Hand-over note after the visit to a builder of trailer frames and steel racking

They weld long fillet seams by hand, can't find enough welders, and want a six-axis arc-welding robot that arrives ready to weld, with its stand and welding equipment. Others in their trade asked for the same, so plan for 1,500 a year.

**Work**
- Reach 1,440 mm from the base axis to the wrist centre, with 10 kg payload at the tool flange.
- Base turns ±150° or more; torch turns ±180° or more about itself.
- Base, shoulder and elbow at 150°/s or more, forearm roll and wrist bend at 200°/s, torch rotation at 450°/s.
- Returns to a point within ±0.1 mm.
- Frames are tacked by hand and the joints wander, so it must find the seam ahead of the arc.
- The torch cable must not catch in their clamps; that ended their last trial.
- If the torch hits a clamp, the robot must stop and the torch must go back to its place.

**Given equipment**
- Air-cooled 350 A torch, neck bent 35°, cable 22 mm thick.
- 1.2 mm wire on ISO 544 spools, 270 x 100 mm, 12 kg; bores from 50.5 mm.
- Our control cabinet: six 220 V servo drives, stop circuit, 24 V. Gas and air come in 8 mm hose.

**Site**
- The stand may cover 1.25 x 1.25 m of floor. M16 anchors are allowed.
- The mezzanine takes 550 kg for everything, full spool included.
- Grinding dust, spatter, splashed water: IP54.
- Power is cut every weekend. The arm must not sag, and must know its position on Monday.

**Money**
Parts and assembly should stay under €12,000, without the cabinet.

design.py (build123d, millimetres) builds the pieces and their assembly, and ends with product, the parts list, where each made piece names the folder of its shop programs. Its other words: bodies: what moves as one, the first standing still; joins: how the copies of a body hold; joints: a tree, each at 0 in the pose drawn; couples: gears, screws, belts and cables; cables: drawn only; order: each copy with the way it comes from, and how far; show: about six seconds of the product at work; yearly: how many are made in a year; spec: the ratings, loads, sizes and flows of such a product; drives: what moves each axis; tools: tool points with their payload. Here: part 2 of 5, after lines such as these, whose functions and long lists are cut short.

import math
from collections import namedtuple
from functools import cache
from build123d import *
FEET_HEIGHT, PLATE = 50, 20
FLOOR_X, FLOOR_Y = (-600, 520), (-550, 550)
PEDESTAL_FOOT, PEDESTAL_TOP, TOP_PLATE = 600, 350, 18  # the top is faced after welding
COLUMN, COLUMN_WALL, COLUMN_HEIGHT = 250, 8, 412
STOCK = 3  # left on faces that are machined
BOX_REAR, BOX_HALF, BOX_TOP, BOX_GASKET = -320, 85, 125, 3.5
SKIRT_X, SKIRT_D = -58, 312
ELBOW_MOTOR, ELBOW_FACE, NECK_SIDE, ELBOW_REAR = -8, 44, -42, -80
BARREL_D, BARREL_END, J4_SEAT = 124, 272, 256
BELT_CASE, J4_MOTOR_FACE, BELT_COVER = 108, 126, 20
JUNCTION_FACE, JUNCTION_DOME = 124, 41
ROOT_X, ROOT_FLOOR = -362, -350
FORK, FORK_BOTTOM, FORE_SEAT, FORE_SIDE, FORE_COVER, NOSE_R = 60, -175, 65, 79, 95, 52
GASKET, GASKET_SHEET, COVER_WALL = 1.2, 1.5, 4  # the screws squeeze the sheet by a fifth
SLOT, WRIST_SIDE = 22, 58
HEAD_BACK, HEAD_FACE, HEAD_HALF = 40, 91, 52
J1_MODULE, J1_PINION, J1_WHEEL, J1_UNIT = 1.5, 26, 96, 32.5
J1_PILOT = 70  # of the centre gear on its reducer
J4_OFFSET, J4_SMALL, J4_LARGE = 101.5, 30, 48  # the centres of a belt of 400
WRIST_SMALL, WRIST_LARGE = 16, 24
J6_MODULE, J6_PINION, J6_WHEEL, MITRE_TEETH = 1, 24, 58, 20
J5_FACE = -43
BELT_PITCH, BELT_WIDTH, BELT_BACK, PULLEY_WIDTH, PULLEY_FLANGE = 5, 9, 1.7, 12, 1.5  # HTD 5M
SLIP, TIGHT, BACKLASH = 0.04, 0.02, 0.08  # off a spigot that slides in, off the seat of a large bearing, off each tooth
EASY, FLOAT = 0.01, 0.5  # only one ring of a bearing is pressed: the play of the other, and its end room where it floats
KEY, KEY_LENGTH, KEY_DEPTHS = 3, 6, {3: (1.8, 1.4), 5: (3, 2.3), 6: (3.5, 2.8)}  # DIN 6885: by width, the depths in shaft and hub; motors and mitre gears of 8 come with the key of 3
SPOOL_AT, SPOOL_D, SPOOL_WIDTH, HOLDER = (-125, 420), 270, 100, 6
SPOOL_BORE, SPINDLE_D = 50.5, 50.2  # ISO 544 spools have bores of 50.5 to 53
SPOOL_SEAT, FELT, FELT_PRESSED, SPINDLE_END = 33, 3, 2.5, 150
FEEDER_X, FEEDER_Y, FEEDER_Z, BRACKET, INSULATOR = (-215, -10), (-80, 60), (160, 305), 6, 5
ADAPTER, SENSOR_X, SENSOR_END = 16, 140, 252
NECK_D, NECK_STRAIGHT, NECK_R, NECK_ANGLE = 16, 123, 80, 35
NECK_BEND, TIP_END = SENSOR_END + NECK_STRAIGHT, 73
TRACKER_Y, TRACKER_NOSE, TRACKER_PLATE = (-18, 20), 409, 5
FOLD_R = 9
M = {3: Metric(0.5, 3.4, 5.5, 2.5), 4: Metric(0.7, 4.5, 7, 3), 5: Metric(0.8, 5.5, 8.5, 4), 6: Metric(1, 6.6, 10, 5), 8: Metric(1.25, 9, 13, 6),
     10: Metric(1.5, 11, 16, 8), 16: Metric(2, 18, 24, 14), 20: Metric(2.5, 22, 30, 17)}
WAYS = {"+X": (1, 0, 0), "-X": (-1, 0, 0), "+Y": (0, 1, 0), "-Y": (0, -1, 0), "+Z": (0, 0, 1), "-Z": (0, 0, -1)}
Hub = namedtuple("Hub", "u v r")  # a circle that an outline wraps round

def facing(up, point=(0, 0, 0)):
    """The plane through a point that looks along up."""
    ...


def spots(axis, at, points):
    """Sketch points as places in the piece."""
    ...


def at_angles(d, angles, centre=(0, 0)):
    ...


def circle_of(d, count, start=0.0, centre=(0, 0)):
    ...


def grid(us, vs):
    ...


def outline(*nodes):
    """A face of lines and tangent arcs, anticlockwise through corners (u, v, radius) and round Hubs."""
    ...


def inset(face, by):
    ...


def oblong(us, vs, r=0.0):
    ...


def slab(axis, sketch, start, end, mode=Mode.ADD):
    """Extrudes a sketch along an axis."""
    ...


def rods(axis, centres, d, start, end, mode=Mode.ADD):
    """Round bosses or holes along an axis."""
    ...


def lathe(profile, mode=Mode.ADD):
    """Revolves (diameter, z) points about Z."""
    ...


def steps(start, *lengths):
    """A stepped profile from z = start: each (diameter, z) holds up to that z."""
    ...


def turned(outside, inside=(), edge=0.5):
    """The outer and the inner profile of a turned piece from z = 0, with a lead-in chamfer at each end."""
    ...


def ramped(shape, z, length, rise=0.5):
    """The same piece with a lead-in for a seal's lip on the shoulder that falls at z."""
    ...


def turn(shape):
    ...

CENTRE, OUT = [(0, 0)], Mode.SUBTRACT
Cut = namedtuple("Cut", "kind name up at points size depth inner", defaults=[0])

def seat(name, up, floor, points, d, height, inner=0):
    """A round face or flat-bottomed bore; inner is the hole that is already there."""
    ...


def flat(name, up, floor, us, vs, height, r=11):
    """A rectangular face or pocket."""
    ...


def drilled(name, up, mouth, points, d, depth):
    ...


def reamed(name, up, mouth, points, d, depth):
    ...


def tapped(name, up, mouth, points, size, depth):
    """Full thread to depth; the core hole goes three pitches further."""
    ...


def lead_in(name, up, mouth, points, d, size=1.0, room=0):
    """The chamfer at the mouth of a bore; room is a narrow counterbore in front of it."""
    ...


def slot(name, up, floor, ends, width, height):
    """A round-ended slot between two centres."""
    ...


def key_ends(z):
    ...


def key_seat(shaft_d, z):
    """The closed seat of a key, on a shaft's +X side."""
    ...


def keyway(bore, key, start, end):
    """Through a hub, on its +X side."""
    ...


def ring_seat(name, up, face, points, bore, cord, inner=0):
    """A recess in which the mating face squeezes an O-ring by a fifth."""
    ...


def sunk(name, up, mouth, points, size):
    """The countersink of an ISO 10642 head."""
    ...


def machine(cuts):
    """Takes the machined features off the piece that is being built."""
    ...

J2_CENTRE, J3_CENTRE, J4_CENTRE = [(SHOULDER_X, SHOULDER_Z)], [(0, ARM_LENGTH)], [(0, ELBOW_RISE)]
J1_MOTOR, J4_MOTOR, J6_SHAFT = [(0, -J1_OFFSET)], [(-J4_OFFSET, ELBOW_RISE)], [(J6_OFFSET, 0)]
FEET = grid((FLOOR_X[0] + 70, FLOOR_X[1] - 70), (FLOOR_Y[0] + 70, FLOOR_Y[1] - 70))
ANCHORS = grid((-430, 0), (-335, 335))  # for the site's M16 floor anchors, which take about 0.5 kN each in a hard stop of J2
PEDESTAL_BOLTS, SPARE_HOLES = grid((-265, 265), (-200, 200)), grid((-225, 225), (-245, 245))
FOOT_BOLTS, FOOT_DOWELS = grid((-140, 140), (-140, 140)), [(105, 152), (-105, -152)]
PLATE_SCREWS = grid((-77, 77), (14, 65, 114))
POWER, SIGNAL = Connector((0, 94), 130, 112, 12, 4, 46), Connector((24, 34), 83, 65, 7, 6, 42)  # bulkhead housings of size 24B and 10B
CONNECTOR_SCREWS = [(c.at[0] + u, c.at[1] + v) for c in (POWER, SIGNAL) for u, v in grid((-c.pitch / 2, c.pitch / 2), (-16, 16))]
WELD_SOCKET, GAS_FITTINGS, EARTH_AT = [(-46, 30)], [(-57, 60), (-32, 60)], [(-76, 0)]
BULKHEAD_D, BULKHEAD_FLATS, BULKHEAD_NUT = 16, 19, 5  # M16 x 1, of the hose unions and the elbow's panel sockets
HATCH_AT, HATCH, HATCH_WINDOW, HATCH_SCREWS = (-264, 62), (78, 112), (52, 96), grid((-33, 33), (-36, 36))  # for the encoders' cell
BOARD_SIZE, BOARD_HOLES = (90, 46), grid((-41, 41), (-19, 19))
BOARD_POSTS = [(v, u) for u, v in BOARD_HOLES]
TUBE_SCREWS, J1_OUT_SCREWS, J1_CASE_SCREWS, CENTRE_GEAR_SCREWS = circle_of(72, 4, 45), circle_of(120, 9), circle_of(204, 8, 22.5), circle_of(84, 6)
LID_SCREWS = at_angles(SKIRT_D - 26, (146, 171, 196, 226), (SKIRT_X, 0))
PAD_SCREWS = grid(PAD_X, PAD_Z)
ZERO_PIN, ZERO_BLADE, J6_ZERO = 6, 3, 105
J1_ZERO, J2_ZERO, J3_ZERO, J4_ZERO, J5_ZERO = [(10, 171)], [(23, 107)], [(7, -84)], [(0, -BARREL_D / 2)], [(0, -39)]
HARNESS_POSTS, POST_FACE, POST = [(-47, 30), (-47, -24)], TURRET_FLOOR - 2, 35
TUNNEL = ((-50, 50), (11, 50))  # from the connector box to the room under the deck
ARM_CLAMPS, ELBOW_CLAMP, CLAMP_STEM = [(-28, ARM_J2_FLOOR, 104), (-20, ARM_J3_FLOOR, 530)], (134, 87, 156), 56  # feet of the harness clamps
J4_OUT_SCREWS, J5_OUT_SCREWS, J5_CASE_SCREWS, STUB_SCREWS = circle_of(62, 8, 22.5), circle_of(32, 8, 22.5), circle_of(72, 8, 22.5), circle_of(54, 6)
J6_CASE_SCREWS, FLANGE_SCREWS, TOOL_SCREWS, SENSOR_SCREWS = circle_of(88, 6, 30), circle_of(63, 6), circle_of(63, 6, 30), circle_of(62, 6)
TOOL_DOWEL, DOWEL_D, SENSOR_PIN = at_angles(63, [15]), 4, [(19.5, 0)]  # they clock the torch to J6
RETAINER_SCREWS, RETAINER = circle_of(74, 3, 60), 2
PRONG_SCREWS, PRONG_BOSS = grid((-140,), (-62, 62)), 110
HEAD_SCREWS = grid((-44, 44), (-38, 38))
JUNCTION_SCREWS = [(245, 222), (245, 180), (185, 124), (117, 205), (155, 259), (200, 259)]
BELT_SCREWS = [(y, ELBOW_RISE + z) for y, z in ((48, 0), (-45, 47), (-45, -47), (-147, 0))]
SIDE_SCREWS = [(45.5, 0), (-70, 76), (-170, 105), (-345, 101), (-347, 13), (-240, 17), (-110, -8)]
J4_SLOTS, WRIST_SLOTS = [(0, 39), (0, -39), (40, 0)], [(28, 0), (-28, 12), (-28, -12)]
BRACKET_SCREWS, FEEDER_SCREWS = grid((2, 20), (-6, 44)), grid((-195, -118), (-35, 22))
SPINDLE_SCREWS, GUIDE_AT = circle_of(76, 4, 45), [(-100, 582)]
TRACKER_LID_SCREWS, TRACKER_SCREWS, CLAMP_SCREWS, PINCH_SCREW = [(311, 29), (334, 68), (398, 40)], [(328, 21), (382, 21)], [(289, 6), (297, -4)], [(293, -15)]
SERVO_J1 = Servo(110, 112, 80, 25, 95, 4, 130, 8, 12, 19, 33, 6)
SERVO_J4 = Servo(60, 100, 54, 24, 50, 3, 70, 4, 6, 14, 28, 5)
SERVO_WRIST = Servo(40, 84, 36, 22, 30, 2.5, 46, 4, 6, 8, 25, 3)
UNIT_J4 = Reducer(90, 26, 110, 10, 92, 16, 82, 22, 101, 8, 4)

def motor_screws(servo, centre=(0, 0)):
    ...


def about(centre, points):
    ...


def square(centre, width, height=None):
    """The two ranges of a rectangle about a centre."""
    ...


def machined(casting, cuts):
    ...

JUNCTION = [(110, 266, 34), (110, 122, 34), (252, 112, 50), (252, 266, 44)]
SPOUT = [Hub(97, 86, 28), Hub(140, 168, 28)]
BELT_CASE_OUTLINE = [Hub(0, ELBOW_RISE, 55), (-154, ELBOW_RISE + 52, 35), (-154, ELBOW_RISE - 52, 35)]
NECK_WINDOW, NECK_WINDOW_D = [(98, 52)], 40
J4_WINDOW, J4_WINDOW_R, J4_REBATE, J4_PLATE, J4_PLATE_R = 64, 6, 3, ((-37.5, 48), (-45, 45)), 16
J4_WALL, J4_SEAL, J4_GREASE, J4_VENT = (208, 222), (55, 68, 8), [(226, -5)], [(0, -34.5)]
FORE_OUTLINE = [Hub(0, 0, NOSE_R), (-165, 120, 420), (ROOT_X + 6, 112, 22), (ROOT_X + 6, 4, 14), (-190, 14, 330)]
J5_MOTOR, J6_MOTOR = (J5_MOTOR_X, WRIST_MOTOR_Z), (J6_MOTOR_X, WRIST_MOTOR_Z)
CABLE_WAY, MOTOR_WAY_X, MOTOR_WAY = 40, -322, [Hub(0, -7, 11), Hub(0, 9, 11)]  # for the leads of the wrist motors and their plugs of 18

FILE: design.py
@cache
def forearm_casting():
    side = FORE_SIDE + STOCK
    with BuildPart() as rooms:  # belt pockets and motor room
        slab("Y", inset(outline(*FORE_OUTLINE), 5), -side, side)
        rods("Y", SIDE_SCREWS, 12, -side, side, OUT)
        with BuildPart(mode=OUT):
            slab("Y", oblong((-400, 100), (-100, 150)), -FORE_SEAT - 2, FORE_SEAT + 2)
            slab("Z", oblong((-338, FORK_BOTTOM - 6), (-FORK + 2, FORK - 2), 10), 49, 150, OUT)
            for motor in (J5_MOTOR, J6_MOTOR):
                slab("Y", oblong(*square(motor, 45, 44), 5), -side, side, OUT)
    with BuildPart() as forearm:
        rods("X", CENTRE, BARREL_D, ROOT_X - 4 - STOCK, -250)
        slab("Y", outline((-400, -70), (-338, -70), (-322, -5, 60), (-255, 20), (-255, 70), (-400, 70)), -70, 70, Mode.INTERSECT)
        with BuildPart():
            slab("Y", outline(*FORE_OUTLINE), -side, side)
            slab("Z", outline(Hub(FORK_BOTTOM + FORK, 0, FORK), Hub(100, 0, FORK)), -100, 150, OUT)
        rods("Z", PRONG_SCREWS, 14, PRONG_BOSS - 14, PRONG_BOSS)
        slab("X", outline(Hub(0, 0, 50), (50, 44, 38), (-50, 44, 38)), ROOT_FLOOR, -100, OUT)
        add(rooms.part, mode=OUT)
        slab("Z", Pos(MOTOR_WAY_X, 0) * outline(*MOTOR_WAY), 30, 55, OUT)
    return forearm.part


def prong_cuts(up, motor, bore, flange_d, screws):
    sign, pocket = int(up[0] + "1"), FORE_SIDE - FORE_SEAT
    return [
        flat("cover face", up, sign * FORE_SIDE, (-366, 62), (-62, 124), STOCK),
        seat("flange seat", up, sign * FORE_SEAT, CENTRE, flange_d + 2, pocket),
        seat("J5 bore", up, sign * (FORK - 1), CENTRE, bore, 6),
        flat("motor plate seat", up, sign * FORE_SEAT, *square(motor, 76, 48), pocket, 5.5),
        lead_in("J5 bore", up, sign * FORE_SEAT, CENTRE, bore, 0.5),
        tapped("flange screws", up, sign * FORE_SEAT, screws, 3, 5),
        tapped("motor plate screws", up, sign * FORE_SEAT, about(motor, WRIST_SLOTS), 4, 10),
        tapped("cover screws", up, sign * FORE_SIDE, SIDE_SCREWS, 4, 9),
    ]


FOREARM_HOLES = [tapped("screws for cable ties", "+Z", PRONG_BOSS, PRONG_SCREWS, 5, 10)]
FOREARM_CUTS = [
    *prong_cuts("-Y", J5_MOTOR, 64, 80, J5_CASE_SCREWS),
    *prong_cuts("+Y", J6_MOTOR, 44, 64, STUB_SCREWS),
    reamed("J5 zero pin", "+Y", FORE_SEAT + 2, J5_ZERO, ZERO_PIN, FORE_SEAT + 2 - FORK),
    seat("root", "-X", ROOT_X - 4, CENTRE, BARREL_D + 4, STOCK),
    seat("J4 seat", "-X", ROOT_X, CENTRE, UNIT_J4.out_d, 4),
    seat("sleeve flange", "-X", ROOT_X + 2, CENTRE, 50, 2),
    seat("cable way", "-X", ROOT_FLOOR + 1, CENTRE, CABLE_WAY, 11),
    seat("J4 zero notch", "-X", ROOT_X + 4, J4_ZERO, ZERO_PIN, 8),
    lead_in("J4 seat", "-X", ROOT_X - 4, CENTRE, UNIT_J4.out_d, 0.8),
    drilled("J4 screws", "-X", ROOT_X, J4_OUT_SCREWS, 5.5, ROOT_FLOOR - ROOT_X),
    ring_seat("J4 vent O-ring", "-X", ROOT_X, J4_VENT, 7, 1.5),
    tapped("J4 grease vent", "-X", ROOT_X, J4_VENT, 6, ROOT_FLOOR - ROOT_X),
]


def make_forearm():
    return machined(forearm_casting(), FOREARM_HOLES + FOREARM_CUTS)


HEAD_OUTLINE = [(-WRIST_SIDE, -HEAD_HALF, 26), (WRIST_SIDE, -HEAD_HALF, 26), (WRIST_SIDE, HEAD_HALF, 26), (-WRIST_SIDE, HEAD_HALF, 26)]
J6_SEAT, GEAR_ROOM, PINION_SEAT, WRIST_GREASE, SPACER_SCREW = 55, 46, 24, [(50.5, 0)], [(34.5, 0)]
# Each of the three gear rooms has a grease inlet and, beyond its gears, a vent; lip seals shut them off from the belts and from outside
CHEEK_D, STRIP_D, J5_GREASE, J5_VENT, MITRE_GREASE, SHAFT_SEAL = 96, 101, [(0, -36.5)], [(25, 0)], [(8, 38)], (13, 19, 3)
J5_BEARING, CROSS_BEARINGS, WEB = 25, (62, 71.5), 47
STUB_BEARING, STUB_BEARING_Y, STUB_SEAL, STUB_SEAL_Y = (35, 44, 5), 49.5, (35, 45, 4), 54.7  # in the left cheek


@cache
def wrist_casting():
    cheek = outline(Hub(0, 0, CHEEK_D / 2), (HEAD_BACK + 16, -25), (HEAD_BACK + 16, 25))
    with BuildPart() as wrist:
        slab("X", outline(*HEAD_OUTLINE), HEAD_BACK, HEAD_FACE + STOCK)
        fillet(wrist.edges().group_by(Axis.X)[0], 8)
        for side in (-1, 1):
            with BuildPart() as plate:
                slab("Y", cheek, side * SLOT, side * WRIST_SIDE)
                fillet([e for e in plate.edges().filter_by(Axis.Y, reverse=True) if e.center().X < HEAD_BACK], 5)
            slab("X", oblong(sorted((side * SLOT, side * WEB)), (-WEB, WEB), 6), 0, HEAD_BACK + 12)  # blends the cheek into the head
        with BuildPart() as strip:  # raised round the right cheek, up to the head
            slab("Y", outline(Hub(0, 0, STRIP_D / 2), (HEAD_BACK + 12, -WEB - 2), (HEAD_BACK + 12, WEB + 2)), -43, -30)
            fillet([e for e in strip.edges().filter_by(Axis.Y, reverse=True) if e.center().X < HEAD_BACK], 1.5)
        rods("X", CENTRE, 88, J6_SEAT + STOCK, 100, OUT)
        rods("X", CENTRE, 38, HEAD_BACK - 1, 100, OUT)
        rods("Y", CENTRE, 60, -WRIST_SIDE, J5_FACE - 4, OUT)
        rods("Y", CENTRE, 32, 30, WRIST_SIDE, OUT)
    return wrist.part


WRIST_CUTS = [
    flat("head face", "+X", HEAD_FACE, (-64, 64), (-58, 58), STOCK),
    seat("J6 reducer", "+X", J6_SEAT, CENTRE, 94, HEAD_FACE - J6_SEAT, 38),
    seat("gear room", "+X", GEAR_ROOM, CENTRE, 66, J6_SEAT - GEAR_ROOM, 38),
    seat("sleeve seal", "+X", GEAR_ROOM - 4, CENTRE, 53, 4, 38),
    seat("sleeve", "+X", HEAD_BACK - 1, CENTRE, 48, 3, 38),
    seat("pinion room", "+X", GEAR_ROOM, J6_SHAFT, 28, HEAD_FACE - GEAR_ROOM),
    seat("pinion bearings", "+X", PINION_SEAT, J6_SHAFT, 26 + EASY, GEAR_ROOM - PINION_SEAT),
    seat("way for the mitre gear", "+X", 5, J6_SHAFT, 23, PINION_SEAT - 5),
    lead_in("J6 reducer", "+X", HEAD_FACE, CENTRE, 94, 0.5),
    lead_in("sleeve seal", "+X", GEAR_ROOM, CENTRE, 53, 0.5),
    lead_in("pinion bearings", "+X", GEAR_ROOM, J6_SHAFT, 26, 0.5, room=28),
    tapped("plate screws", "+X", HEAD_FACE, HEAD_SCREWS, 5, 13),
    seat("stub seal", "+Y", STUB_SEAL_Y, CENTRE, STUB_SEAL[1], WRIST_SIDE - STUB_SEAL_Y, 32),
    seat("J5 bearing", "+Y", STUB_BEARING_Y, CENTRE, STUB_BEARING[1] - TIGHT, STUB_SEAL_Y - STUB_BEARING_Y, 32),
    seat("mitre gear room", "+Y", 27, CENTRE, 41, STUB_BEARING_Y - 27),
    lead_in("stub seal", "+Y", WRIST_SIDE, CENTRE, STUB_SEAL[1], 0.3),
    lead_in("J5 bearing", "+Y", STUB_SEAL_Y, CENTRE, STUB_BEARING[1], 0.3, room=STUB_SEAL[1]),
    tapped("screw that locks the pinion spacer", "+Y", WRIST_SIDE, SPACER_SCREW, 4, 4.5),
    reamed("J5 zero pin", "+Y", WRIST_SIDE, J5_ZERO, ZERO_PIN, 8),
    seat("J5 seal", "-Y", -WRIST_SIDE + 7, CENTRE, 76, 7, 60),
    seat("room for the J5 reducer", "-Y", J5_FACE - 1.5, CENTRE, 66, 7),
    seat("J5 seat", "-Y", J5_FACE, CENTRE, 50, 2),
    seat("grease well", "-Y", J5_FACE + 10, CENTRE, 21, 10),
    lead_in("J5 seal", "-Y", -WRIST_SIDE, CENTRE, 76, 0.8),
    lead_in("J5 seat", "-Y", J5_FACE - 1.5, CENTRE, 50, 0.3),
    tapped("J5 screws", "-Y", J5_FACE, J5_OUT_SCREWS, 5, 13),
]
WRIST_HOLES = [
    tapped("J6 grease inlet", "+Z", HEAD_HALF, WRIST_GREASE, 6, 20),
    tapped("J6 grease vent", "-Z", -HEAD_HALF, WRIST_GREASE, 6, 20),
    tapped("J5 grease inlet", "+Z", STRIP_D / 2, J5_GREASE, 6, 10),
    drilled("J5 grease inlet", "+Z", STRIP_D / 2, J5_GREASE, 4, 41),
    *[cut for up, z in (("+Z", CHEEK_D / 2), ("-Z", -CHEEK_D / 2)) for cut in (tapped("mitre gears' grease", up, z, MITRE_GREASE, 6, 11), drilled("mitre gears' grease", up, z, MITRE_GREASE, 4, 33))],
]


def make_wrist_body():
    return machined(wrist_casting(), WRIST_HOLES + WRIST_CUTS)


# ================================================================ Gravity die-cast covers
def shell(up, rim, sketch, depth, radius, wall=0):
    """A cover's outside, or with a wall its inside: 3 degrees of draft, a rounded crown, 1 of stock on the rim."""
    axis, sign = up[1], int(up[0] + "1")
    pull = Axis((0, 0, 0), WAYS[up])
    with BuildPart() as cap:
        slab(axis, inset(sketch, wall) if wall else sketch, rim - sign, rim + sign * (depth - wall))
        draft(cap.faces().filter_by(pull, reverse=True), facing(up, spots(axis, rim - sign, CENTRE)[0]), 3)
        fillet(cap.edges().group_by(pull)[-1], radius - wall)
    return cap.part


def cover_casting(up, rim, screws, *shells):
    with BuildPart() as room:
        add([shell(up, rim, *form, COVER_WALL) for form in shells])
        add([Solid.make_cone(5.5, 8, 50, facing(up, p).offset(-1)) for p in spots(up[1], rim, screws)], mode=OUT)
    with BuildPart() as cover:
        add([shell(up, rim, *form) for form in shells])
        add(room.part, mode=OUT)
    return cover.part


def cover_cuts(up, rim, screws, extent, grip, depth):
    """The rim is skimmed, then the screws are drilled and sunk to grip above it."""
    sign, under = int(up[0] + "1"), {"+": "-", "-": "+"}[up[0]] + up[1]
    return [flat("rim", under, rim, *extent, 1), drilled("screws", under, rim, screws, 4.5, grip + 1), seat("screw heads", up, rim + sign * grip, screws, 8, depth - grip)]


SIDE_RIM, JUNCTION_RIM, BELT_RIM = FORE_SIDE + GASKET, JUNCTION_FACE + GASKET, BELT_CASE - GASKET
SIDE_COVER_CUTS = {up: cover_cuts(up, sign * SIDE_RIM, SIDE_SCREWS, ((-366, 62), (-62, 124)), 4.5, FORE_COVER - SIDE_RIM) for up, sign in (("+Y", 1), ("-Y", -1))}
JUNCTION_COVER_CUTS = cover_cuts("+Y", JUNCTION_RIM, JUNCTION_SCREWS, ((55, 262), (80, 276)), 12, JUNCTION_DOME)[:2] + [
    flat("notch for a screw head", "+Y", JUNCTION_RIM + 12, *[(c + 9 * min(k, 0) - 4.2, c + 9 * max(k, 0) + 4.2) for c, k in zip(at, outward)], 26, 3.8)
    for at, outward in zip(JUNCTION_SCREWS, ((1, 0), (1, 0), (0, -1), (-1, 0), (0, 1), (0, 1)))]
BELT_COVER_CUTS = cover_cuts("-X", BELT_RIM, BELT_SCREWS, ((-164, 65), (138, 262)), 8, BELT_COVER) + [
    seat("sleeve seal", "-X", BELT_CASE - BELT_COVER + 5, J4_CENTRE, 52, 5), lead_in("sleeve seal", "-X", BELT_CASE - BELT_COVER, J4_CENTRE, 52, 0.5)]


@cache
def side_cover_casting(up):
    left = cover_casting("+Y", SIDE_RIM, SIDE_SCREWS, (outline(*FORE_OUTLINE), FORE_COVER - SIDE_RIM, 12))
    return left if up == "+Y" else left.mirror(Plane.XZ)


@cache
def junction_shell():
    return cover_casting("+Y", JUNCTION_RIM, JUNCTION_SCREWS, (outline(*JUNCTION), JUNCTION_DOME, 30), (outline(*SPOUT), JUNCTION_DOME + 3, 20))


@cache
def junction_cover_casting():
    with BuildPart() as cover:
        add(junction_shell())
        slab("X", outline((JUNCTION_FACE - 2, 40), (JUNCTION_FACE + 50, 40), (JUNCTION_FACE + 50, 93), (JUNCTION_FACE - 2, 90)), 50, 150, OUT)  # mouth of the spout
    return cover.part


@cache
def belt_cover_casting():
    return cover_casting("-X", BELT_RIM, BELT_SCREWS, (outline(*BELT_CASE_OUTLINE), BELT_COVER - GASKET, 6))


def make_left_cover():
    return machined(side_cover_casting("+Y"), SIDE_COVER_CUTS["+Y"])


def make_right_cover():
    return machined(side_cover_casting("-Y"), SIDE_COVER_CUTS["-Y"])


def make_junction_cover():
    return machined(junction_cover_casting(), JUNCTION_COVER_CUTS)


def make_belt_cover():
    return machined(belt_cover_casting(), BELT_COVER_CUTS)


# ================================================================ Turned pieces unless said
def gear_outline(module, teeth):
    """Involute teeth of 20 degrees, the first one on +x."""
    pitch, angle = module * teeth / 2, math.radians(20)
    base, root, tip = pitch * math.cos(angle), pitch - 1.25 * module, pitch + module
    foot = max(base, root)

    def flank(r, k, side):
        roll = math.acos(base / max(r, base))
        a = 2 * math.pi * k / teeth + side * ((math.pi * module / 2 - BACKLASH) / (2 * pitch) + math.tan(angle) - angle - math.tan(roll) + roll)
        return (r * math.cos(a), r * math.sin(a))

    edges = []
    for k in range(teeth):
        for side in (-1, 1):
            edges.append(Edge.make_three_point_arc(*[flank(r, k, side) for r in (foot, pitch, tip)]))
            if foot > root:
                edges.append(Edge.make_line(flank(root, k, side), flank(foot, k, side)))
        edges += [Edge.make_line(flank(tip, k, -1), flank(tip, k, 1)), Edge.make_line(flank(root, k, 1), flank(root, k + 1, -1))]
    return Face(Wire(edges))


Teeth = namedtuple("Teeth", "module count start end")


def tip_d(teeth):
    return teeth.module * (teeth.count + 2)


def turned_piece(shape, cuts=(), teeth=None):
    with BuildPart() as piece:
        turn(shape)
        if teeth:
            gaps = Face(Wire.make_circle(tip_d(teeth) / 2 + 1), [gear_outline(teeth.module, teeth.count).outer_wire()])
            slab("Z", gaps, teeth.start, teeth.end, OUT)
        machine(cuts)
    return piece.part


# Ground seats, by their nominal size: k5 under a pressed bearing ring, g5 under one that floats, s6 where the piece is pressed into a reducer.
SEAT = {8: 8.005, 10: 10.005, 35: 34.99, 50: 50.01, 65: 65.01, 52: 52.06}
CABLE_TUBE = turned([(84, 4), (56 - SLIP, 142)], [(50, 142)])
CABLE_TUBE_CUTS = [drilled("screws", "-Z", 0, TUBE_SCREWS, 5.5, 4)]
CENTRE_TEETH, PINION_TEETH = Teeth(J1_MODULE, J1_WHEEL, 0, 14), Teeth(J1_MODULE, J1_PINION, 0, 17)
CENTRE_GEAR = turned([(tip_d(CENTRE_TEETH), 14), (70, 18), (SEAT[65], 28)], [(J1_PILOT, 3), (58, 28)])
CENTRE_GEAR_CUTS = [drilled("screws", "+Z", 14, CENTRE_GEAR_SCREWS, 5.5, 14), seat("screw heads", "+Z", 8, CENTRE_GEAR_SCREWS, 10, 6, 5.5)]
J1_PINION_SHAPE = turned([(tip_d(PINION_TEETH), 17), (32, 36)], [(26, 9), (SERVO_J1.shaft_d, 36)])
J1_PINION_CUTS = [tapped("set screw", "-X", -16, [(0, 27)], 5, 7)]
# Each input shaft runs in two ball bearings, so that no belt or gear leans on a wave generator. Keys: (shaft diameter, z).
J4_KEYS, J5_KEYS, CROSS_KEYS, J6_KEYS = [(50, 8)], [(10, 15), (10, 35.5)], [(8, 5), (10, 32)], [(8, 5.5)]
J4_HARD_FROM, J4_FRONT_TRACK = 112, 50 - SLIP  # from here to its front end the shaft is hardened by induction, and both seal tracks are plunge ground
J4_SHAFT = ramped(turned([(50 - SLIP, 26), (SEAT[50], 34), (54, 108), (J4_SEAL[0], 135), (SEAT[52], 147), (51.6, 153), (SEAT[50], 160), (J4_FRONT_TRACK, 166)], [(44, 166)]), 135, 1.5)
J4_SHAFT_CUTS, CIRCLIP_GROOVE = [key_seat(*key) for key in J4_KEYS], (47, 24.85, 27)  # DIN 471, 50 x 2: diameter, from, to
J4_SLEEVE = turned([(50 - 0.1, 2), (42, 194)], [(38, 194)], 0.4)
J5_SHAFT = turned([(SEAT[8], 5), (10 - 0.02, 21), (13, 22), (SEAT[10], 28), (10 - 0.02, 40)], edge=0.4)
J5_SHAFT_CUTS = [*[key_seat(*key) for key in J5_KEYS], tapped("pulley screw", "+Z", 40, CENTRE, 4, 8)]
J5_CAP = turned([(58 - SLIP, 1), (80, 6), (30, 9.5)], [(22 + EASY, 6), (SHAFT_SEAL[1], 9.5)], 0.3)
J5_CAP_CUTS = [drilled("screws", "+Z", 6, J5_CASE_SCREWS, 3.4, 5), tapped("grease vent", "+Z", 6, J5_VENT, 5, 6)]
STUB = turned([(SEAT[35], 10), (44 - 0.3, 15), (64, 20), (30, 27.5)], [(28, 11.5), (22 + EASY, 18.1), (SHAFT_SEAL[1], 21.5), (22 + EASY, 27.5)], 0.4)  # the loose pilot lets it line up with J5
STUB_CUTS = [drilled("screws", "+Z", 20, STUB_SCREWS, 3.4, 5)]
CROSS_SHAFT = turned([(8 - 0.02, 11.5), (13, 12.5), (SEAT[10], 28), (10 - 0.02, 36.5)], edge=0.4)
CROSS_SHAFT_CUTS = [*[key_seat(*key) for key in CROSS_KEYS], tapped("pulley screw", "+Z", 36.5, CENTRE, 4, 8)]
J6_PINION_TEETH, J6_TEETH = Teeth(J6_MODULE, J6_PINION, 37.5, 45.5), Teeth(J6_MODULE, J6_WHEEL, 0, 7)
J6_PINION_SHAPE = turned([(8 - 0.02, 11), (SEAT[10], 36), (14, 37.5), (tip_d(J6_PINION_TEETH), 45.5)], edge=0.4)
J6_PINION_CUTS = [key_seat(*key) for key in J6_KEYS]
PINION_SPACER = turned([(26 - 0.1, 5)], [(22, 5)], 0.3)
J6_GEAR_BORE = 49.95  # pressed on the reducer's hollow input shaft of 50
J6_GEAR = turned([(tip_d(J6_TEETH), 7), (53.5, 8.5)], [(J6_GEAR_BORE, 8.5)], 0.4)
# The output's bore passes the anvil that backs that shaft. The sleeve's collar then slides in, and the tool flange clamps it to its shoulder through an O-ring.
J6_OUTPUT_BORE, J6_COLLAR_D, J6_SHOULDER, J6_RING_ROOM = 52, 54, 84, 1.2
J6_SLEEVE = turned([(46, J6_SHOULDER - HEAD_BACK), (J6_COLLAR_D - SLIP, HEAD_FACE - J6_RING_ROOM - HEAD_BACK), (46 - SLIP, 54)], [(44, 54)], 0.3)  # the wrist's clear bore of 44
TOOL_FLANGE = turned([(72, 9), (55 - 2 * SLIP, 12)], [(46, 3.5), (44, 12)])  # pilot 55, six M4
TOOL_FLANGE_CUTS = [drilled("screws", "+Z", 9, FLANGE_SCREWS, 3.4, 9), seat("screw heads", "+Z", 5, FLANGE_SCREWS, 6, 4, 3.4), tapped("tool screws", "+Z", 9, TOOL_SCREWS, 4, 9),
                    reamed("dowel", "+Z", 9, TOOL_DOWEL, DOWEL_D, 9), slot("J6 zero notch", "+Z", 6, at_angles(70, [J6_ZERO]) + at_angles(76, [J6_ZERO]), ZERO_BLADE, 3)]
TORCH_ADAPTER = turned([(78, ADAPTER)], [(55, 3.5), (36, ADAPTER)], 0.8)
TORCH_ADAPTER_CUTS = [drilled("screws", "+Z", ADAPTER, TOOL_SCREWS, 4.5, ADAPTER), seat("screw heads", "+Z", 9, TOOL_SCREWS, 8, ADAPTER - 9, 4.5), tapped("sensor screws", "+Z", ADAPTER, SENSOR_SCREWS, 4, 9),
                      reamed("dowels", "+Z", ADAPTER, TOOL_DOWEL, DOWEL_D, ADAPTER)]
SPOOL_SPINDLE = turned([(92, 8), (62, SPOOL_SEAT), (SPINDLE_D, SPINDLE_END)], edge=1)
SPOOL_SPINDLE_CUTS = [drilled("screws", "-Z", 0, SPINDLE_SCREWS, 6.6, 8), tapped("cap screw", "+Z", SPINDLE_END, CENTRE, 10, 23)]
SPOOL_CAP = turned([(76, 5), (40, 10)], [(11, 10)], 1)
# The pin over the spool holds the conduit's bush over the middle of the coil, within 11 degrees of the wire's line from full to empty
GUIDE_D, GUIDE_HOLE, GUIDE_AIM = 20, SPOOL_SEAT + FELT_PRESSED + SPOOL_WIDTH / 2, 111
WIRE_GUIDE = turned([(GUIDE_D, 100)], edge=1)
WIRE_GUIDE_CUTS = [tapped("screw", "-Z", 0, CENTRE, 8, 16), seat("face for the bush", "-X", -7, [(0, GUIDE_HOLE)], 20, 3), reamed("bush", "-X", -7, [(0, GUIDE_HOLE)], 12, 17)]


def make_cable_tube():
    return turned_piece(CABLE_TUBE, CABLE_TUBE_CUTS)


def make_centre_gear():
    return turned_piece(CENTRE_GEAR, CENTRE_GEAR_CUTS, CENTRE_TEETH)


def make_j1_pinion():
    with BuildPart() as pinion:
        add(turned_piece(J1_PINION_SHAPE, J1_PINION_CUTS, PINION_TEETH))
        keyway(SERVO_J1.shaft_d, SERVO_J1.key, 0, 36)
    return pinion.part


def make_j4_shaft():
    d, start, end = CIRCLIP_GROOVE
    with BuildPart() as tube:
        add(turned_piece(J4_SHAFT, J4_SHAFT_CUTS))
        lathe([(d, start), (d + 6, start), (d + 6, end), (d, end)], OUT)
    return tube.part


def make_j4_sleeve():
    return turned_piece(J4_SLEEVE)


def make_j5_shaft():
    return turned_piece(J5_SHAFT, J5_SHAFT_CUTS)


def make_j5_cap():
    return turned_piece(J5_CAP, J5_CAP_CUTS)


def make_wrist_stub():
    return turned_piece(STUB, STUB_CUTS)


def make_cross_shaft():
    return turned_piece(CROSS_SHAFT, CROSS_SHAFT_CUTS)


def make_j6_pinion():
    return turned_piece(J6_PINION_SHAPE, J6_PINION_CUTS, J6_PINION_TEETH)


def make_pinion_spacer():
    return turned_piece(PINION_SPACER)


def make_j6_gear():
    return turned_piece(J6_GEAR, teeth=J6_TEETH)


def make_j6_sleeve():
    return turned_piece(J6_SLEEVE)


def make_tool_flange():
    return turned_piece(TOOL_FLANGE, TOOL_FLANGE_CUTS)


def make_torch_adapter():
    return turned_piece(TORCH_ADAPTER, TORCH_ADAPTER_CUTS)


def make_spool_spindle():
    return turned_piece(SPOOL_SPINDLE, SPOOL_SPINDLE_CUTS)


def make_spool_cap():
    return turned_piece(SPOOL_CAP)


def make_wire_guide():
    return turned_piece(WIRE_GUIDE, WIRE_GUIDE_CUTS)


# HTD 5M pulleys, all keyed. Each has one flange; the two of a belt face opposite ways. A hub, behind the flange or ahead of the teeth,
# takes the set screw; a pulley without one is drawn against its bearing by a screw in the shaft's end.
Pulley = namedtuple("Pulley", "teeth bore key screw hub_d behind ahead", defaults=[KEY, 0, 0, 0, 0])
SMALL_PULLEY, LARGE_PULLEY = Pulley(WRIST_SMALL, 10), Pulley(WRIST_LARGE, 10)
J5_MOTOR_PULLEY, J6_MOTOR_PULLEY = [Pulley(teeth, SERVO_WRIST.shaft_d, SERVO_WRIST.key, 3, 20, behind=7) for teeth in (WRIST_SMALL, WRIST_LARGE)]
J4_MOTOR_PULLEY, J4_PULLEY = Pulley(J4_SMALL, SERVO_J4.shaft_d, SERVO_J4.key, 4, 26, behind=8), Pulley(J4_LARGE, 50, KEY, 4, 62, ahead=8)
GROOVE_R, GROOVE_DEPTH, GROOVE_MOUTH, TOOTH_R, PULLEY_RECESS = 1.6, 2.2, 3.4, 0.5, 3.5


def pulley_d(pulley):
    return round(pulley.teeth * BELT_PITCH / math.pi - 1.14, 1)


def pulley_length(pulley):
    return pulley.behind + PULLEY_WIDTH + pulley.ahead


def pulley_blank(pulley):
    length = pulley_length(pulley)
    outside = [(round(pulley_d(pulley)) + 5, pulley.behind + PULLEY_FLANGE), (pulley_d(pulley), pulley.behind + PULLEY_WIDTH)]
    if pulley.behind:
        return turned([(pulley.hub_d, pulley.behind), *outside], [(pulley.bore, length)], 0.3)
    if pulley.ahead:
        return turned([*outside, (pulley.hub_d, length)], [(pulley.bore, length)], 0.3)
    return turned(outside, [(14, PULLEY_RECESS), (pulley.bore, length)], 0.3)


def hub_middle(pulley):
    return (0, pulley.behind / 2 if pulley.behind else PULLEY_WIDTH + pulley.ahead / 2)

def pulley_cuts(pulley):
    return [tapped("set screw", "-X", -pulley.hub_d / 2, [hub_middle(pulley)], pulley.screw, (pulley.hub_d - pulley.bore) / 2 + 0.5)] if pulley.screw else []


def pulley_outline(pulley):
    """Round-bottomed grooves with flared flanks and rounded tips, the first on +x."""
    d, nodes = pulley_d(pulley), []
    half = math.degrees(math.asin(GROOVE_MOUTH / d))
    for before, bottom, after in zip(circle_of(d, pulley.teeth, -half), circle_of(d - 2 * (GROOVE_DEPTH - GROOVE_R), pulley.teeth), circle_of(d, pulley.teeth, half)):
        nodes += [(*before, TOOTH_R), Hub(*bottom, -GROOVE_R), (*after, TOOTH_R)]
    return outline(*nodes)


def pulley_piece(pulley):
    gaps = Face(Wire.make_circle(pulley_d(pulley) / 2 + 1), [pulley_outline(pulley).outer_wire()])
    with BuildPart() as wheel:
        turn(pulley_blank(pulley))
        slab("Z", gaps, pulley.behind + PULLEY_FLANGE, pulley.behind + PULLEY_WIDTH, OUT)
        keyway(pulley.bore, pulley.key, 0, pulley_length(pulley))
        machine(pulley_cuts(pulley))
    return wheel.part


def make_j5_motor_pulley():
    return pulley_piece(J5_MOTOR_PULLEY)


def make_j6_motor_pulley():
    return pulley_piece(J6_MOTOR_PULLEY)


def make_small_pulley():
    return pulley_piece(SMALL_PULLEY)


def make_large_pulley():
    return pulley_piece(LARGE_PULLEY)


def make_j4_motor_pulley():
    return pulley_piece(J4_MOTOR_PULLEY)


def make_j4_pulley():
    return pulley_piece(J4_PULLEY)


# ================================================================ Plates
def plate(sketch, thickness, holes=(), windows=(), cuts=()):
    """A laser-cut plate: holes are (diameter, centres); cuts are machined afterwards."""
    with BuildPart() as piece:
        slab("Z", sketch, 0, thickness)
        for d, centres in holes:
            rods("Z", centres, d, 0, thickness, OUT)
        for window in windows:
            slab("Z", window, 0, thickness, OUT)
        machine(cuts)
    return piece.part


TOP_HOLES = grid((-80, 80), (-80, 80))  # sunk screws hold the top while it is faced
COLUMN_DRAINS = drilled("drains", "+Z", PLATE, TOP_HOLES, 7, PLATE)  # inside the column; they also hold the two lower plates while these are chamfered
FLOOR_PLATE_CUTS = [tapped("feet", "+Z", PLATE, FEET, 20, PLATE), tapped("pedestal bolts", "+Z", PLATE, PEDESTAL_BOLTS, 16, PLATE), drilled("floor anchors", "+Z", PLATE, ANCHORS, 18, PLATE), COLUMN_DRAINS]
PEDESTAL_FOOT_CUTS = [drilled("bolts", "+Z", PLATE, PEDESTAL_BOLTS + SPARE_HOLES, 18, PLATE), COLUMN_DRAINS]
PEDESTAL_TOP_CUTS = [tapped("foot bolts", "+Z", TOP_PLATE, FOOT_BOLTS, 16, TOP_PLATE), reamed("dowels", "+Z", TOP_PLATE, FOOT_DOWELS, 10, TOP_PLATE)]
PEDESTAL_TOP_HOLES = [drilled("screws", "+Z", PLATE, TOP_HOLES, 7, PLATE), Cut("sink", "screw heads", "+Z", PLATE, TOP_HOLES, 30, 0)]
PANEL, LID = 4, 2.5
CONNECTOR_PLATE_CUTS = [tapped("connectors", "+Z", PANEL, CONNECTOR_SCREWS, 4, PANEL)]
HATCH_CUTS = [drilled("standoffs", "+Z", PANEL, BOARD_POSTS, 4.2, PANEL)]
MOTOR_PLATE, WRIST_PLATE = 4, 5
J4_PLATE_CUTS = [tapped("motor screws", "+Z", MOTOR_PLATE, motor_screws(SERVO_J4), 4, MOTOR_PLATE)]
WRIST_MOTOR_PLATE_CUTS = [tapped("motor screws", "+Z", MOTOR_PLATE, motor_screws(SERVO_WRIST), 4, MOTOR_PLATE)]
WRIST_PLATE_CUTS = [seat("flange seal", "+Z", -0.5, CENTRE, 78, WRIST_PLATE + 0.5, 76), drilled("corner screws", "+Z", WRIST_PLATE, HEAD_SCREWS, 5.5, WRIST_PLATE),
                    drilled("case screws", "+Z", WRIST_PLATE, J6_CASE_SCREWS, 3.4, WRIST_PLATE), sunk("corner screws", "+Z", WRIST_PLATE, HEAD_SCREWS, 5), sunk("case screws", "+Z", WRIST_PLATE, J6_CASE_SCREWS, 3),
                    slot("J6 zero notch", "+Z", WRIST_PLATE - 1.5, at_angles(86, [J6_ZERO]) + at_angles(96, [J6_ZERO]), ZERO_BLADE, 1.5)]


def make_floor_plate():
    return plate(oblong(FLOOR_X, FLOOR_Y, 40), PLATE, cuts=FLOOR_PLATE_CUTS)


def make_pedestal_foot():
    return plate(oblong(*square((0, 0), PEDESTAL_FOOT), 25), PLATE, cuts=PEDESTAL_FOOT_CUTS)


def make_pedestal_column():
    section = oblong(*square((0, 0), COLUMN), 2 * COLUMN_WALL)
    with BuildPart() as column:
        slab("Z", section, 0, COLUMN_HEIGHT)
        slab("Z", inset(section, COLUMN_WALL), 0, COLUMN_HEIGHT, OUT)
    return column.part


def make_pedestal_top():
    return plate(oblong(*square((0, 0), PEDESTAL_TOP), 22), TOP_PLATE, [(60, CENTRE)], cuts=PEDESTAL_TOP_HOLES + PEDESTAL_TOP_CUTS)


def make_connector_plate():
    return plate(oblong((-BOX_HALF, BOX_HALF), (3, BOX_TOP), 5), PANEL, [(4.5, PLATE_SCREWS), (20.5, WELD_SOCKET), (BULKHEAD_D + 0.5, GAS_FITTINGS)], [oblong(*square(c.at, c.window, 35), 3) for c in (POWER, SIGNAL)], CONNECTOR_PLATE_CUTS)


def make_panel_gasket():
    """Closed-cell foam, squeezed by three tenths, takes up the cast face"""
    return plate(oblong((-BOX_HALF, BOX_HALF), (3, BOX_TOP), 5), 5, [(4.5, PLATE_SCREWS)], [oblong((-70, 70), (12, 116), 4)])


def make_battery_hatch():
    return plate(oblong(*square((0, 0), *HATCH), 5), PANEL, [(4.5, HATCH_SCREWS)], cuts=HATCH_CUTS)


def make_hatch_gasket():
    return plate(oblong(*square((0, 0), *HATCH), 5), 5, [(4.5, HATCH_SCREWS)], [oblong(*square((0, 0), *HATCH_WINDOW), 4)])


def make_j4_retainer():
    """Holds the outer ring of the rear J4 bearing in its seat"""
    return plate(Face(Wire.make_circle(41)), RETAINER, [(62, CENTRE), (3.4, RETAINER_SCREWS)])


def make_turret_lid():
    with BuildSketch() as lid:
        with Locations((SKIRT_X, 0)):
            Circle(SKIRT_D / 2 - 1)
        add(oblong((-300, -140), (-200, 200)), mode=Mode.INTERSECT)
        fillet(lid.vertices().group_by(Axis.X)[-1], 5)
    return plate(lid.face(), LID, [(5.5, LID_SCREWS)])


def motor_plate(sketch, servo, slots, cuts):
    """The slots let the motor slide to tension its belt."""
    return plate(sketch, MOTOR_PLATE, [(servo.pilot_d + 0.3, CENTRE)], [outline(Hub(u - 1.5, v, 2.25), Hub(u + 1.5, v, 2.25)) for u, v in slots], cuts)


def make_j4_motor_plate():
    return motor_plate(oblong(*J4_PLATE, J4_PLATE_R), SERVO_J4, J4_SLOTS, J4_PLATE_CUTS)


def make_j4_plate_gasket():
    """Drawn at its free thickness; the plate squeezes it into its rebate and seats on the metal"""
    window = oblong(*square((0, 0), J4_WINDOW), J4_WINDOW_R)
    return plate(inset(window, 0.1 - J4_REBATE), GASKET_SHEET, windows=[window])


def make_wrist_motor_plate():
    return motor_plate(oblong((-36, 36), (-23, 23), 5), SERVO_WRIST, WRIST_SLOTS, WRIST_MOTOR_PLATE_CUTS)


def make_wrist_plate():
    return plate(outline(*HEAD_OUTLINE), WRIST_PLATE, cuts=WRIST_PLATE_CUTS)


def gasket(nodes, screws):
    """Drawn at its free thickness; its band runs round each screw."""
    with BuildSketch() as opening:
        add(inset(outline(*nodes), 5))
        with Locations(screws):
            Circle(5.5, mode=OUT)
    return plate(outline(*nodes), GASKET_SHEET, [(4.5, screws)], [opening.face()])


def make_cover_gasket():
    return gasket(FORE_OUTLINE, SIDE_SCREWS)


def make_junction_gasket():
    """It ends at each side of the spout, where the grommet seals."""
    with BuildPart() as band:
        add(gasket(JUNCTION, JUNCTION_SCREWS))
        slab("Z", inset(outline(*SPOUT), COVER_WALL), 0, GASKET_SHEET, OUT)
    return band.part


def make_belt_gasket():
    return gasket(BELT_CASE_OUTLINE, BELT_SCREWS)


# The lines that rise through J1: diameter, place in the tube, place in the tunnel. A rubber grip holds them on each side of the joint
Lead = namedtuple("Lead", "d at lane")
LEADS = {"J1 power": Lead(7, (3, -18), (-18, 21)), "J1 encoder": Lead(5, (12, -14), (-4, 20)), "welding": Lead(14, (-13, -8), (-34, 30)),
         "J2 power": Lead(7, (17, -6), (14, 21)), "J2 encoder": Lead(5, (19, 3), (36, 21)), "air": Lead(8, (3, -1), (-5, 31)), "gas": Lead(8, (-17, 6), (-19, 39)),
         "power trunk": Lead(14, (-4, 15), (11, 37)), "signal trunk": Lead(10, (11, 12), (30, 33))}
GRIP, GRIP_D, EARTH_LANE = 12, 56, (42, 42)
# The lines that leave the sealed rooms of elbow and forearm: diameter and place in their plugs
SERVO_LEAD, TRACKER_LEAD, TORCH_CABLE = 8, 9, 22  # a small servo's lead: phases, earth and brake in 0.5 mm2, three screened encoder pairs, and a jacket made for torsion
SPOUT_LEADS = {"power trunk": (14, (-6, 6)), "signal trunk": (10, (7.5, 7)), "feeder": (6, (10, -4)), "J5": (SERVO_LEAD, (-9, -7)), "J6": (SERVO_LEAD, (1, -10.5))}
NECK_LEADS = {"J3 power": (7, (2, 8)), "J3 encoder": (5, (-9, 0)), "J4": (SERVO_LEAD, (6, -6))}
MOTOR_LEADS = {"J5": (SERVO_LEAD, (2, 9)), "J6": (SERVO_LEAD, (-2, -1))}
SLEEVE_LEADS = {"torch": (TORCH_CABLE + 1, (0, -5.5)), "J5": (SERVO_LEAD, (5.5, 12.5)), "J6": (SERVO_LEAD, (-5.5, 12.5))}
GUIDE_LENGTH, CLIP, CLIP_EYE = 9, 1, (-12, 6.5)
SPOUT_ANGLE, SPOUT_PLUG = 62, 40
SPOUT_SEAT = Pos(ELBOW_CLAMP) * facing("+Y").location * Rot(0, 0, -SPOUT_ANGLE) * Plane((-SPOUT_PLUG, 0, CLAMP_STEM), (0, 1, 0), (1, 0, 0)).location


def rubber_plug(sketch, taper, holes, length=GRIP):
    """A tapered plug. A knife slit to each hole lets the leads in with their plugs on; the slits are left off"""
    with BuildPart() as plug:
        extrude(sketch, length, taper=taper)
        for d, at in holes:
            rods("Z", [at], d, 0, length, OUT)
    return plug.part


def make_base_grip():
    return rubber_plug(inset(oblong(*TUNNEL, 8), -1.5), 2, [(4, EARTH_LANE), *[(lead.d, lead.lane) for lead in LEADS.values()]])


def make_turret_grip():
    return rubber_plug(Face(Wire.make_circle(GRIP_D / 2 + 0.8)), -2, [(lead.d, lead.at) for lead in LEADS.values()])


def make_neck_grommet():
    return rubber_plug(Face(Wire.make_circle(NECK_WINDOW_D / 2 + 1.2)), 2, NECK_LEADS.values())


def make_forearm_grommet():
    return rubber_plug(inset(outline(*MOTOR_WAY), -1), 2, MOTOR_LEADS.values())


def make_lead_guide():
    """Holds the wrist motors' leads off the torch cable, which turns freely in it"""
    return rubber_plug(Face(Wire.make_circle(CABLE_WAY / 2 + 0.3)), -2, SLEEVE_LEADS.values(), GUIDE_LENGTH)


def make_spout_grommet():
    """The junction cover squeezes it on to the rim of the box, which its inner end follows."""
    floor = JUNCTION_FACE - ELBOW_CLAMP[1] - CLAMP_STEM - 1
    with BuildPart() as plug:
        add(rubber_plug(outline((-25, floor, 1), (25, floor, 1), (23, floor + 43, 17), (-23, floor + 43, 17)), 1, SPOUT_LEADS.values(), SPOUT_PLUG))
        add(SPOUT_SEAT.inverse() * slab("Y", inset(outline(*JUNCTION), 3), 100, 200, Mode.PRIVATE), mode=OUT)
    return plug.part


def make_harness_plate():
    return plate(outline(Hub(0, 0, 33), *[Hub(*p, 8) for p in HARNESS_POSTS]), PANEL, [(GRIP_D, CENTRE), (6.6, HARNESS_POSTS)])


def make_feeder_insulator():
    return plate(oblong((-210, -100), (-50, 44), 6), INSULATOR, [(6.6, FEEDER_SCREWS)])


def make_drag_washer():
    """The spring presses one against each side of the spool: 0.8 N m of drag stop its overrun"""
    return plate(Face(Wire.make_circle(31)), FELT, [(SPOOL_BORE, CENTRE)])


def make_tracker_bracket():
    """Its long end takes a knock before the case does."""
    return plate(outline((283, -11, 4), (360, -14, 20), (410, -6, 20), (448, -16, 4), (450, 4, 4), (384, 29, 8), (314, 48, 8), (283, 13, 4)), TRACKER_PLATE, [(4.5, BRACKET_HOLES + CLAMP_SCREWS)])


# A bent piece: a web and flanges folded up by 90 degrees at a radius of 1.5 thicknesses.
# A fold starts at a corner of the web and runs to the next; its outline and holes are (along the fold, out from the bend's end).
Fold = namedtuple("Fold", "corner outline holes")
Bent = namedtuple("Bent", "thickness radius web holes folds")
BRACKET_Y, SETBACK = 52, BRACKET + FOLD_R
HEEL, SHELF = ELBOW_REAR - SETBACK, FEEDER_Z[0] - INSULATOR - SETBACK
HEEL_RELIEF = 10  # a round relief where the fold ends and the web carries the feeder alone
FEEDER_BRACKET = Bent(BRACKET, FOLD_R, [(HEEL, -22), (HEEL, 60), (HEEL - HEEL_RELIEF - 2, 60, HEEL_RELIEF), (-100, SHELF - 10), (-100, SHELF), (-210, SHELF), (-210, SHELF - 14, 8),
                                        (HEEL - 18, -22, 8)], [(38, [(-136, 88)])], [
    Fold(0, [(0, 45, 6), (82, 45, 6)], [(9, [(z + 22, BRACKET_Y - SETBACK - y) for y, z in BRACKET_SCREWS])]),
    Fold(4, [(0, 87, 6), (110, 87, 6)], [(8.5, [(-100 - x, BRACKET_Y - SETBACK - y) for x, y in FEEDER_SCREWS])])])
SPOOL_HOLDER = Bent(HOLDER, FOLD_R, [(74, 172, 10), (74, 285, 20), (-78, 440, 60), (-78, 598), (-78, 652), (-140, 652, 10), (-235, 600, 20), (-200, 380, 60), (-74, 172, 10)],
                    [(11, PAD_SCREWS), (9, GUIDE_AT)], [Fold(3, [(0, 42, 6), (40, 92, 6), (54, 96, 3)], [])])
SPOOL_HOLDER_CUTS = [tapped("spindle screws", "+Z", HOLDER, about(SPOOL_AT, SPINDLE_SCREWS), 6, HOLDER)]


def bent_piece(sheet, cuts=()):
    t, r = sheet.thickness, sheet.radius
    with BuildPart() as piece:
        add(plate(outline(*sheet.web), t, sheet.holes))
        for fold in sheet.folds:
            start, end = Vector(sheet.web[fold.corner]), Vector(sheet.web[fold.corner + 1])
            along, length = (end - start).normalized(), (end - start).length
            out = Vector(along.Y, -along.X)
            revolve(Plane(start, along, out) * oblong((0, length), (0, t)), Axis(start + Vector(0, 0, t + r), -along), 90)
            add(Plane(start + out * r + Vector(0, 0, t + r), along, out) * plate(outline((length, 0), *fold.outline[::-1], (0, 0)), t, fold.holes))
        machine(cuts)
    return piece.part


def make_feeder_bracket():
    return bent_piece(FEEDER_BRACKET)


def make_spool_holder():
    return bent_piece(SPOOL_HOLDER, SPOOL_HOLDER_CUTS)


def make_battery_board():
    """Shares the back-up cell among the six encoders"""
    return plate(oblong(*square((0, 0), *BOARD_SIZE)), 1.6, [(3.2, BOARD_HOLES), (2.6, [(18.2, 2), (-28.2, 14)])])


# ================================================================ Seam tracker: clamp and bracket in the wrist's axes, the case in its own
TRACKER = [(304, 22, 4), (318, 14, 6), (TRACKER_NOSE, 14, 2), (TRACKER_NOSE, 75, 3), (326, 75, 5), (304, 55, 4)]
# The case leans toward the bent neck. With the torch square to the work, the laser's sheet and the camera's axis meet on the work ahead of the arc
TRACKER_TILT, STICK_OUT, LOOK_AHEAD, STAND_OFF = 15, 15, 60, 135
LASER_TILT, LASER_D, LASER_BORE, CAMERA_AT, TRACKER_PLUG = 15, 8, 27, [(0, 24)], [(0, 44)]
LASER_AT = about(*CAMERA_AT, [(0, round(STAND_OFF * math.tan(math.radians(LASER_TILT)), 1))])
LASER = Pos(TRACKER_NOSE - 2, *LASER_AT[0]) * Rot(0, LASER_TILT, 0)
STRIPE = (Pos(NECK_BEND, 0, -NECK_R) * Rot(0, NECK_ANGLE, 0) * Pos(TIP_END + STICK_OUT, 0, NECK_R + LOOK_AHEAD)).position
TRACKER_SEAT = Pos(STRIPE) * Rot(0, TRACKER_TILT, 0) * Pos(TRACKER_NOSE - 2 + STAND_OFF, *CAMERA_AT[0]).inverse()
BRACKET_HOLES = [(round(p.X, 1), round(p.Z, 1)) for p in [(TRACKER_SEAT * Pos(x, 0, z)).position for x, z in TRACKER_SCREWS]]
WINDOW, GUARD, GUARD_SCREWS = ((-9, 9), (17, 67)), 1.5, [(-13.5, 28), (14.5, 56)]
TRACKER_CASE_CUTS = [
    flat("room for the electronics", "-Y", 7, (320, 386), (17, 58), 25, 4.5),
    flat("room behind the laser", "-Y", 7, (350, 386), (48, 72), 25, 4.5),
    tapped("lid screws", "-Y", TRACKER_Y[0], TRACKER_LID_SCREWS, 3, 8),
    tapped("bracket screws", "+Y", TRACKER_Y[1], TRACKER_SCREWS, 4, 9),
    flat("window", "+X", TRACKER_NOSE - 2, *WINDOW, 2, 3.5),
    reamed("camera", "+X", TRACKER_NOSE - 2, CAMERA_AT, 12, 27),
    tapped("guard screws", "+X", TRACKER_NOSE, GUARD_SCREWS, 3, 6),
    tapped("plug", "-X", 304, TRACKER_PLUG, 10, 17),
]
CLAMP_X, CLAMP_OUTLINE, CLAMP_SLIT = (284, 302), [(-14, -21, 4), (TRACKER_Y[1], -21, 4), (TRACKER_Y[1], 13, 4), (-14, 13, 8)], 2
TRACKER_CLAMP_CUTS = [
    reamed("torch neck", "+X", CLAMP_X[1], CENTRE, NECK_D, 18),
    tapped("bracket screws", "+Y", TRACKER_Y[1], CLAMP_SCREWS, 4, 8.2),
    drilled("pinch screw", "-Y", -14, PINCH_SCREW, 4.5, 13),
    tapped("pinch screw", "-Y", CLAMP_SLIT / 2, PINCH_SCREW, 4, 12),
]


def make_tracker_case():
    with BuildPart() as case:
        slab("Y", outline(*TRACKER), *TRACKER_Y)
        machine(TRACKER_CASE_CUTS)
        add(LASER * Solid.make_cylinder(LASER_D / 2, LASER_BORE + 2, facing("-X", (2, 0, 0))), mode=OUT)
    return case.part


def make_window_guard():
    """Keeps spatter off all but two spots of the glass, and lets it out for a change"""
    return plate(oblong(TRACKER_Y, (15, 70), 3), GUARD, [(3.4, GUARD_SCREWS), (10, CAMERA_AT), (8, about((0, -1), LASER_AT))])


def make_tracker_lid():
    return plate(outline(*TRACKER), 2, [(3.4, TRACKER_LID_SCREWS)])


def make_tracker_clamp():
    with BuildPart() as clamp:
        slab("X", outline(*CLAMP_OUTLINE), *CLAMP_X)
        machine(TRACKER_CLAMP_CUTS)
        slab("X", oblong((-CLAMP_SLIT / 2, CLAMP_SLIT / 2), (-25, 0)), *CLAMP_X, OUT)
    return clamp.part


# ================================================================ Standard parts
def hexagon(flats):
    return Face(Wire.make_polygon(circle_of(flats / math.cos(math.pi / 6), 6)))


@cache
def screw(size, length, head="cap"):
    """ISO 4762 (cap), ISO 7380 (button), ISO 10642 (sunk) or ISO 4026 (set)."""
    d, tip = M[size].head, min(0.12 * size, 0.6)
    crown = {"cap": [(size, 0), (d, 0), (d, 0.9 * size), (0.9 * d, size)], "button": [(size, 0), (1.9 * size, 0), (1.75 * size, 0.22 * size), (size, 0.55 * size)],
             "sunk": [(size, -0.62 * size), (2.24 * size, 0)], "set": [(size, 0)]}[head]
    top = crown[-1][1]
    with BuildPart() as piece:
        lathe([(0, -length), (size - 2 * tip, -length), (size, tip - length), *crown, (0, top)])
        slab("Z", hexagon(M[size].socket if head == "cap" else size / 2), top - size / 2, top, OUT)
    return piece.part


@cache
def nut(size, flats, height):
    with BuildPart() as piece:
        slab("Z", hexagon(flats), 0, height)
        rods("Z", CENTRE, size, 0, height, OUT)
    return piece.part


def round_part(start, outside, inside=()):
    """A plain round part from z = start: each (diameter, z) holds up to that z."""
    with BuildPart() as piece:
        lathe(steps(start, *outside) + steps(start, *(inside or [(0, outside[-1][1])]))[::-1])
    return piece.part


@cache
def ring(bore, outside, width):
    return round_part(0, [(outside, width)], [(bore, width)])


def inner_ring(bore, outside, width):
    return ring(bore, bore + 0.32 * (outside - bore), width)


def outer_ring(bore, outside, width):
    return ring(bore + 0.32 * (outside - bore) + 0.2, outside, width)


def dowel(d, length):
    return turned_piece(turned([(d, length)], edge=d / 10))


def parallel_key():
    return plate(outline(*[Hub(*p, KEY / 2) for p in key_ends(0)]), KEY)


def circlip():
    """DIN 471, 50 x 2, as it sits in its groove."""
    with BuildPart() as clip:
        rods("Z", [(-1, 0)], 55, 0, 2)
        rods("Z", grid((26.5,), (-5, 5)), 7, 0, 2)
        rods("Z", CENTRE, CIRCLIP_GROOVE[0], 0, 2, OUT)
        rods("Z", grid((26.5,), (-5, 5)), 2.5, 0, 2, OUT)
        slab("Z", oblong((0, 35), (-2, 2)), 0, 2, OUT)
    return clip.part


def lip_seal(bore, outside, width):
    """Its back lies at z = 0; on a gear room the open side faces the grease."""
    mid = (bore + outside) / 2
    with BuildPart() as seal:
        lathe([(bore + 1, 0), (outside, 0), (outside, width), (mid + 1, width), (mid + 1, width / 3), (mid - 1, width / 3), (mid - 1, width), (bore, width), (bore, width / 2)])
    return seal.part


def seal_sleeve(length):
    return turned_piece(turned([(SHAFT_SEAL[0], length)], [(10, length)], 0.3))


def o_ring(bore, cord):
    return Solid.make_torus((bore + cord) / 2, cord / 2)


def o_ring_groove(d, z, cord):
    """Squeezes the ring by a fifth."""
    lathe([(d - 1.6 * cord, z - 0.67 * cord), (d + 1, z - 0.67 * cord), (d + 1, z + 0.67 * cord), (d - 1.6 * cord, z + 0.67 * cord)], OUT)


def belt(small, large, centre):
    """Round the large pulley at the origin and the small one at centre; its teeth are left off"""
    def wrap(more):
        return outline(Hub(0, 0, pulley_d(large) / 2 + more), Hub(*centre, pulley_d(small) / 2 + more))

    return plate(wrap(BELT_BACK), BELT_WIDTH, windows=[wrap(0)])


# ================================================================ Motors and reducers
@cache
def servo_case(s):
    """An AC servo with brake and encoder; z = 0 on its flange, the shaft toward +z."""
    half, back, big = s.side / 2, -s.length - s.cap, s.side > 100
    with BuildPart() as case:
        slab("Z", oblong((-half, half), (-half, half), 0.1 * s.side), -s.length, 0)
        for near, far in zip(motor_screws(s), circle_of(2 * s.side, 4, 45)):
            slab("Z", outline(Hub(*near, M[s.screw].head / 2 + 0.8), Hub(*far, 0.42 * s.side)), -s.length, -s.flange, OUT)
        if big:  # cooling ribs
            for turn_by in range(0, 360, 90):
                add([Solid.make_box(3, 4, s.length - 46, Plane((half - 3, y - 2, 26 - s.length))).rotate(Axis.Z, turn_by) for y in (-24, -12, 0, 12, 24)], mode=OUT)
        lathe([(0, back), (s.cap_d - 6, back), (s.cap_d, back + 3), (s.cap_d, -s.length), (0, -s.length)])
        lathe([(0, 0), (s.pilot_d - SLIP, 0), (s.pilot_d - SLIP, s.pilot - 0.5), (s.pilot_d - 1, s.pilot), (0, s.pilot)])
        rods("Z", motor_screws(s), M[s.screw].clear, -s.flange, 0, OUT)
        if big:  # power and encoder sockets
            rods("X", [(0, 13 - s.length)], 22, -half - 18, 1 - half)
            rods("X", [(0, -s.length - 12)], 16, -s.cap_d / 2 - 16, 3 - s.cap_d / 2)
            rods("Z", circle_of(s.cap_d - 16, 4, 45), 6, back - 1.5, back)  # screws of the encoder cap
        elif s == SERVO_J4:
            slab("Y", oblong(*square((0, -s.length - 10), 14), 2), s.cap_d / 2 - 2, half + 1)
        else:
            slab("Z", oblong((0, 13), (-6, 6), 1), back - 13, back)
        lathe([(0, back + 3), *[(d + 0.1 if d == s.shaft_d else d + 1, z) for d, z in rotor_profile(s, 0.5)], (s.shaft_d + 0.1, s.pilot), (0, s.pilot)], OUT)
    return case.part


def rotor_profile(s, gap=0.0):
    """Encoder disc, brake disc and magnet stack on their shaft."""
    back, d = -s.length - s.cap, s.shaft_d
    return steps(back + 3.5 - gap, (0.6 * s.cap_d, back + 5.5 + gap), (d, 8 - s.length - gap), (0.6 * s.side, 12 - s.length + gap), (d, 26 - s.length - gap), (0.45 * s.side, -16 + gap), (d, 0))
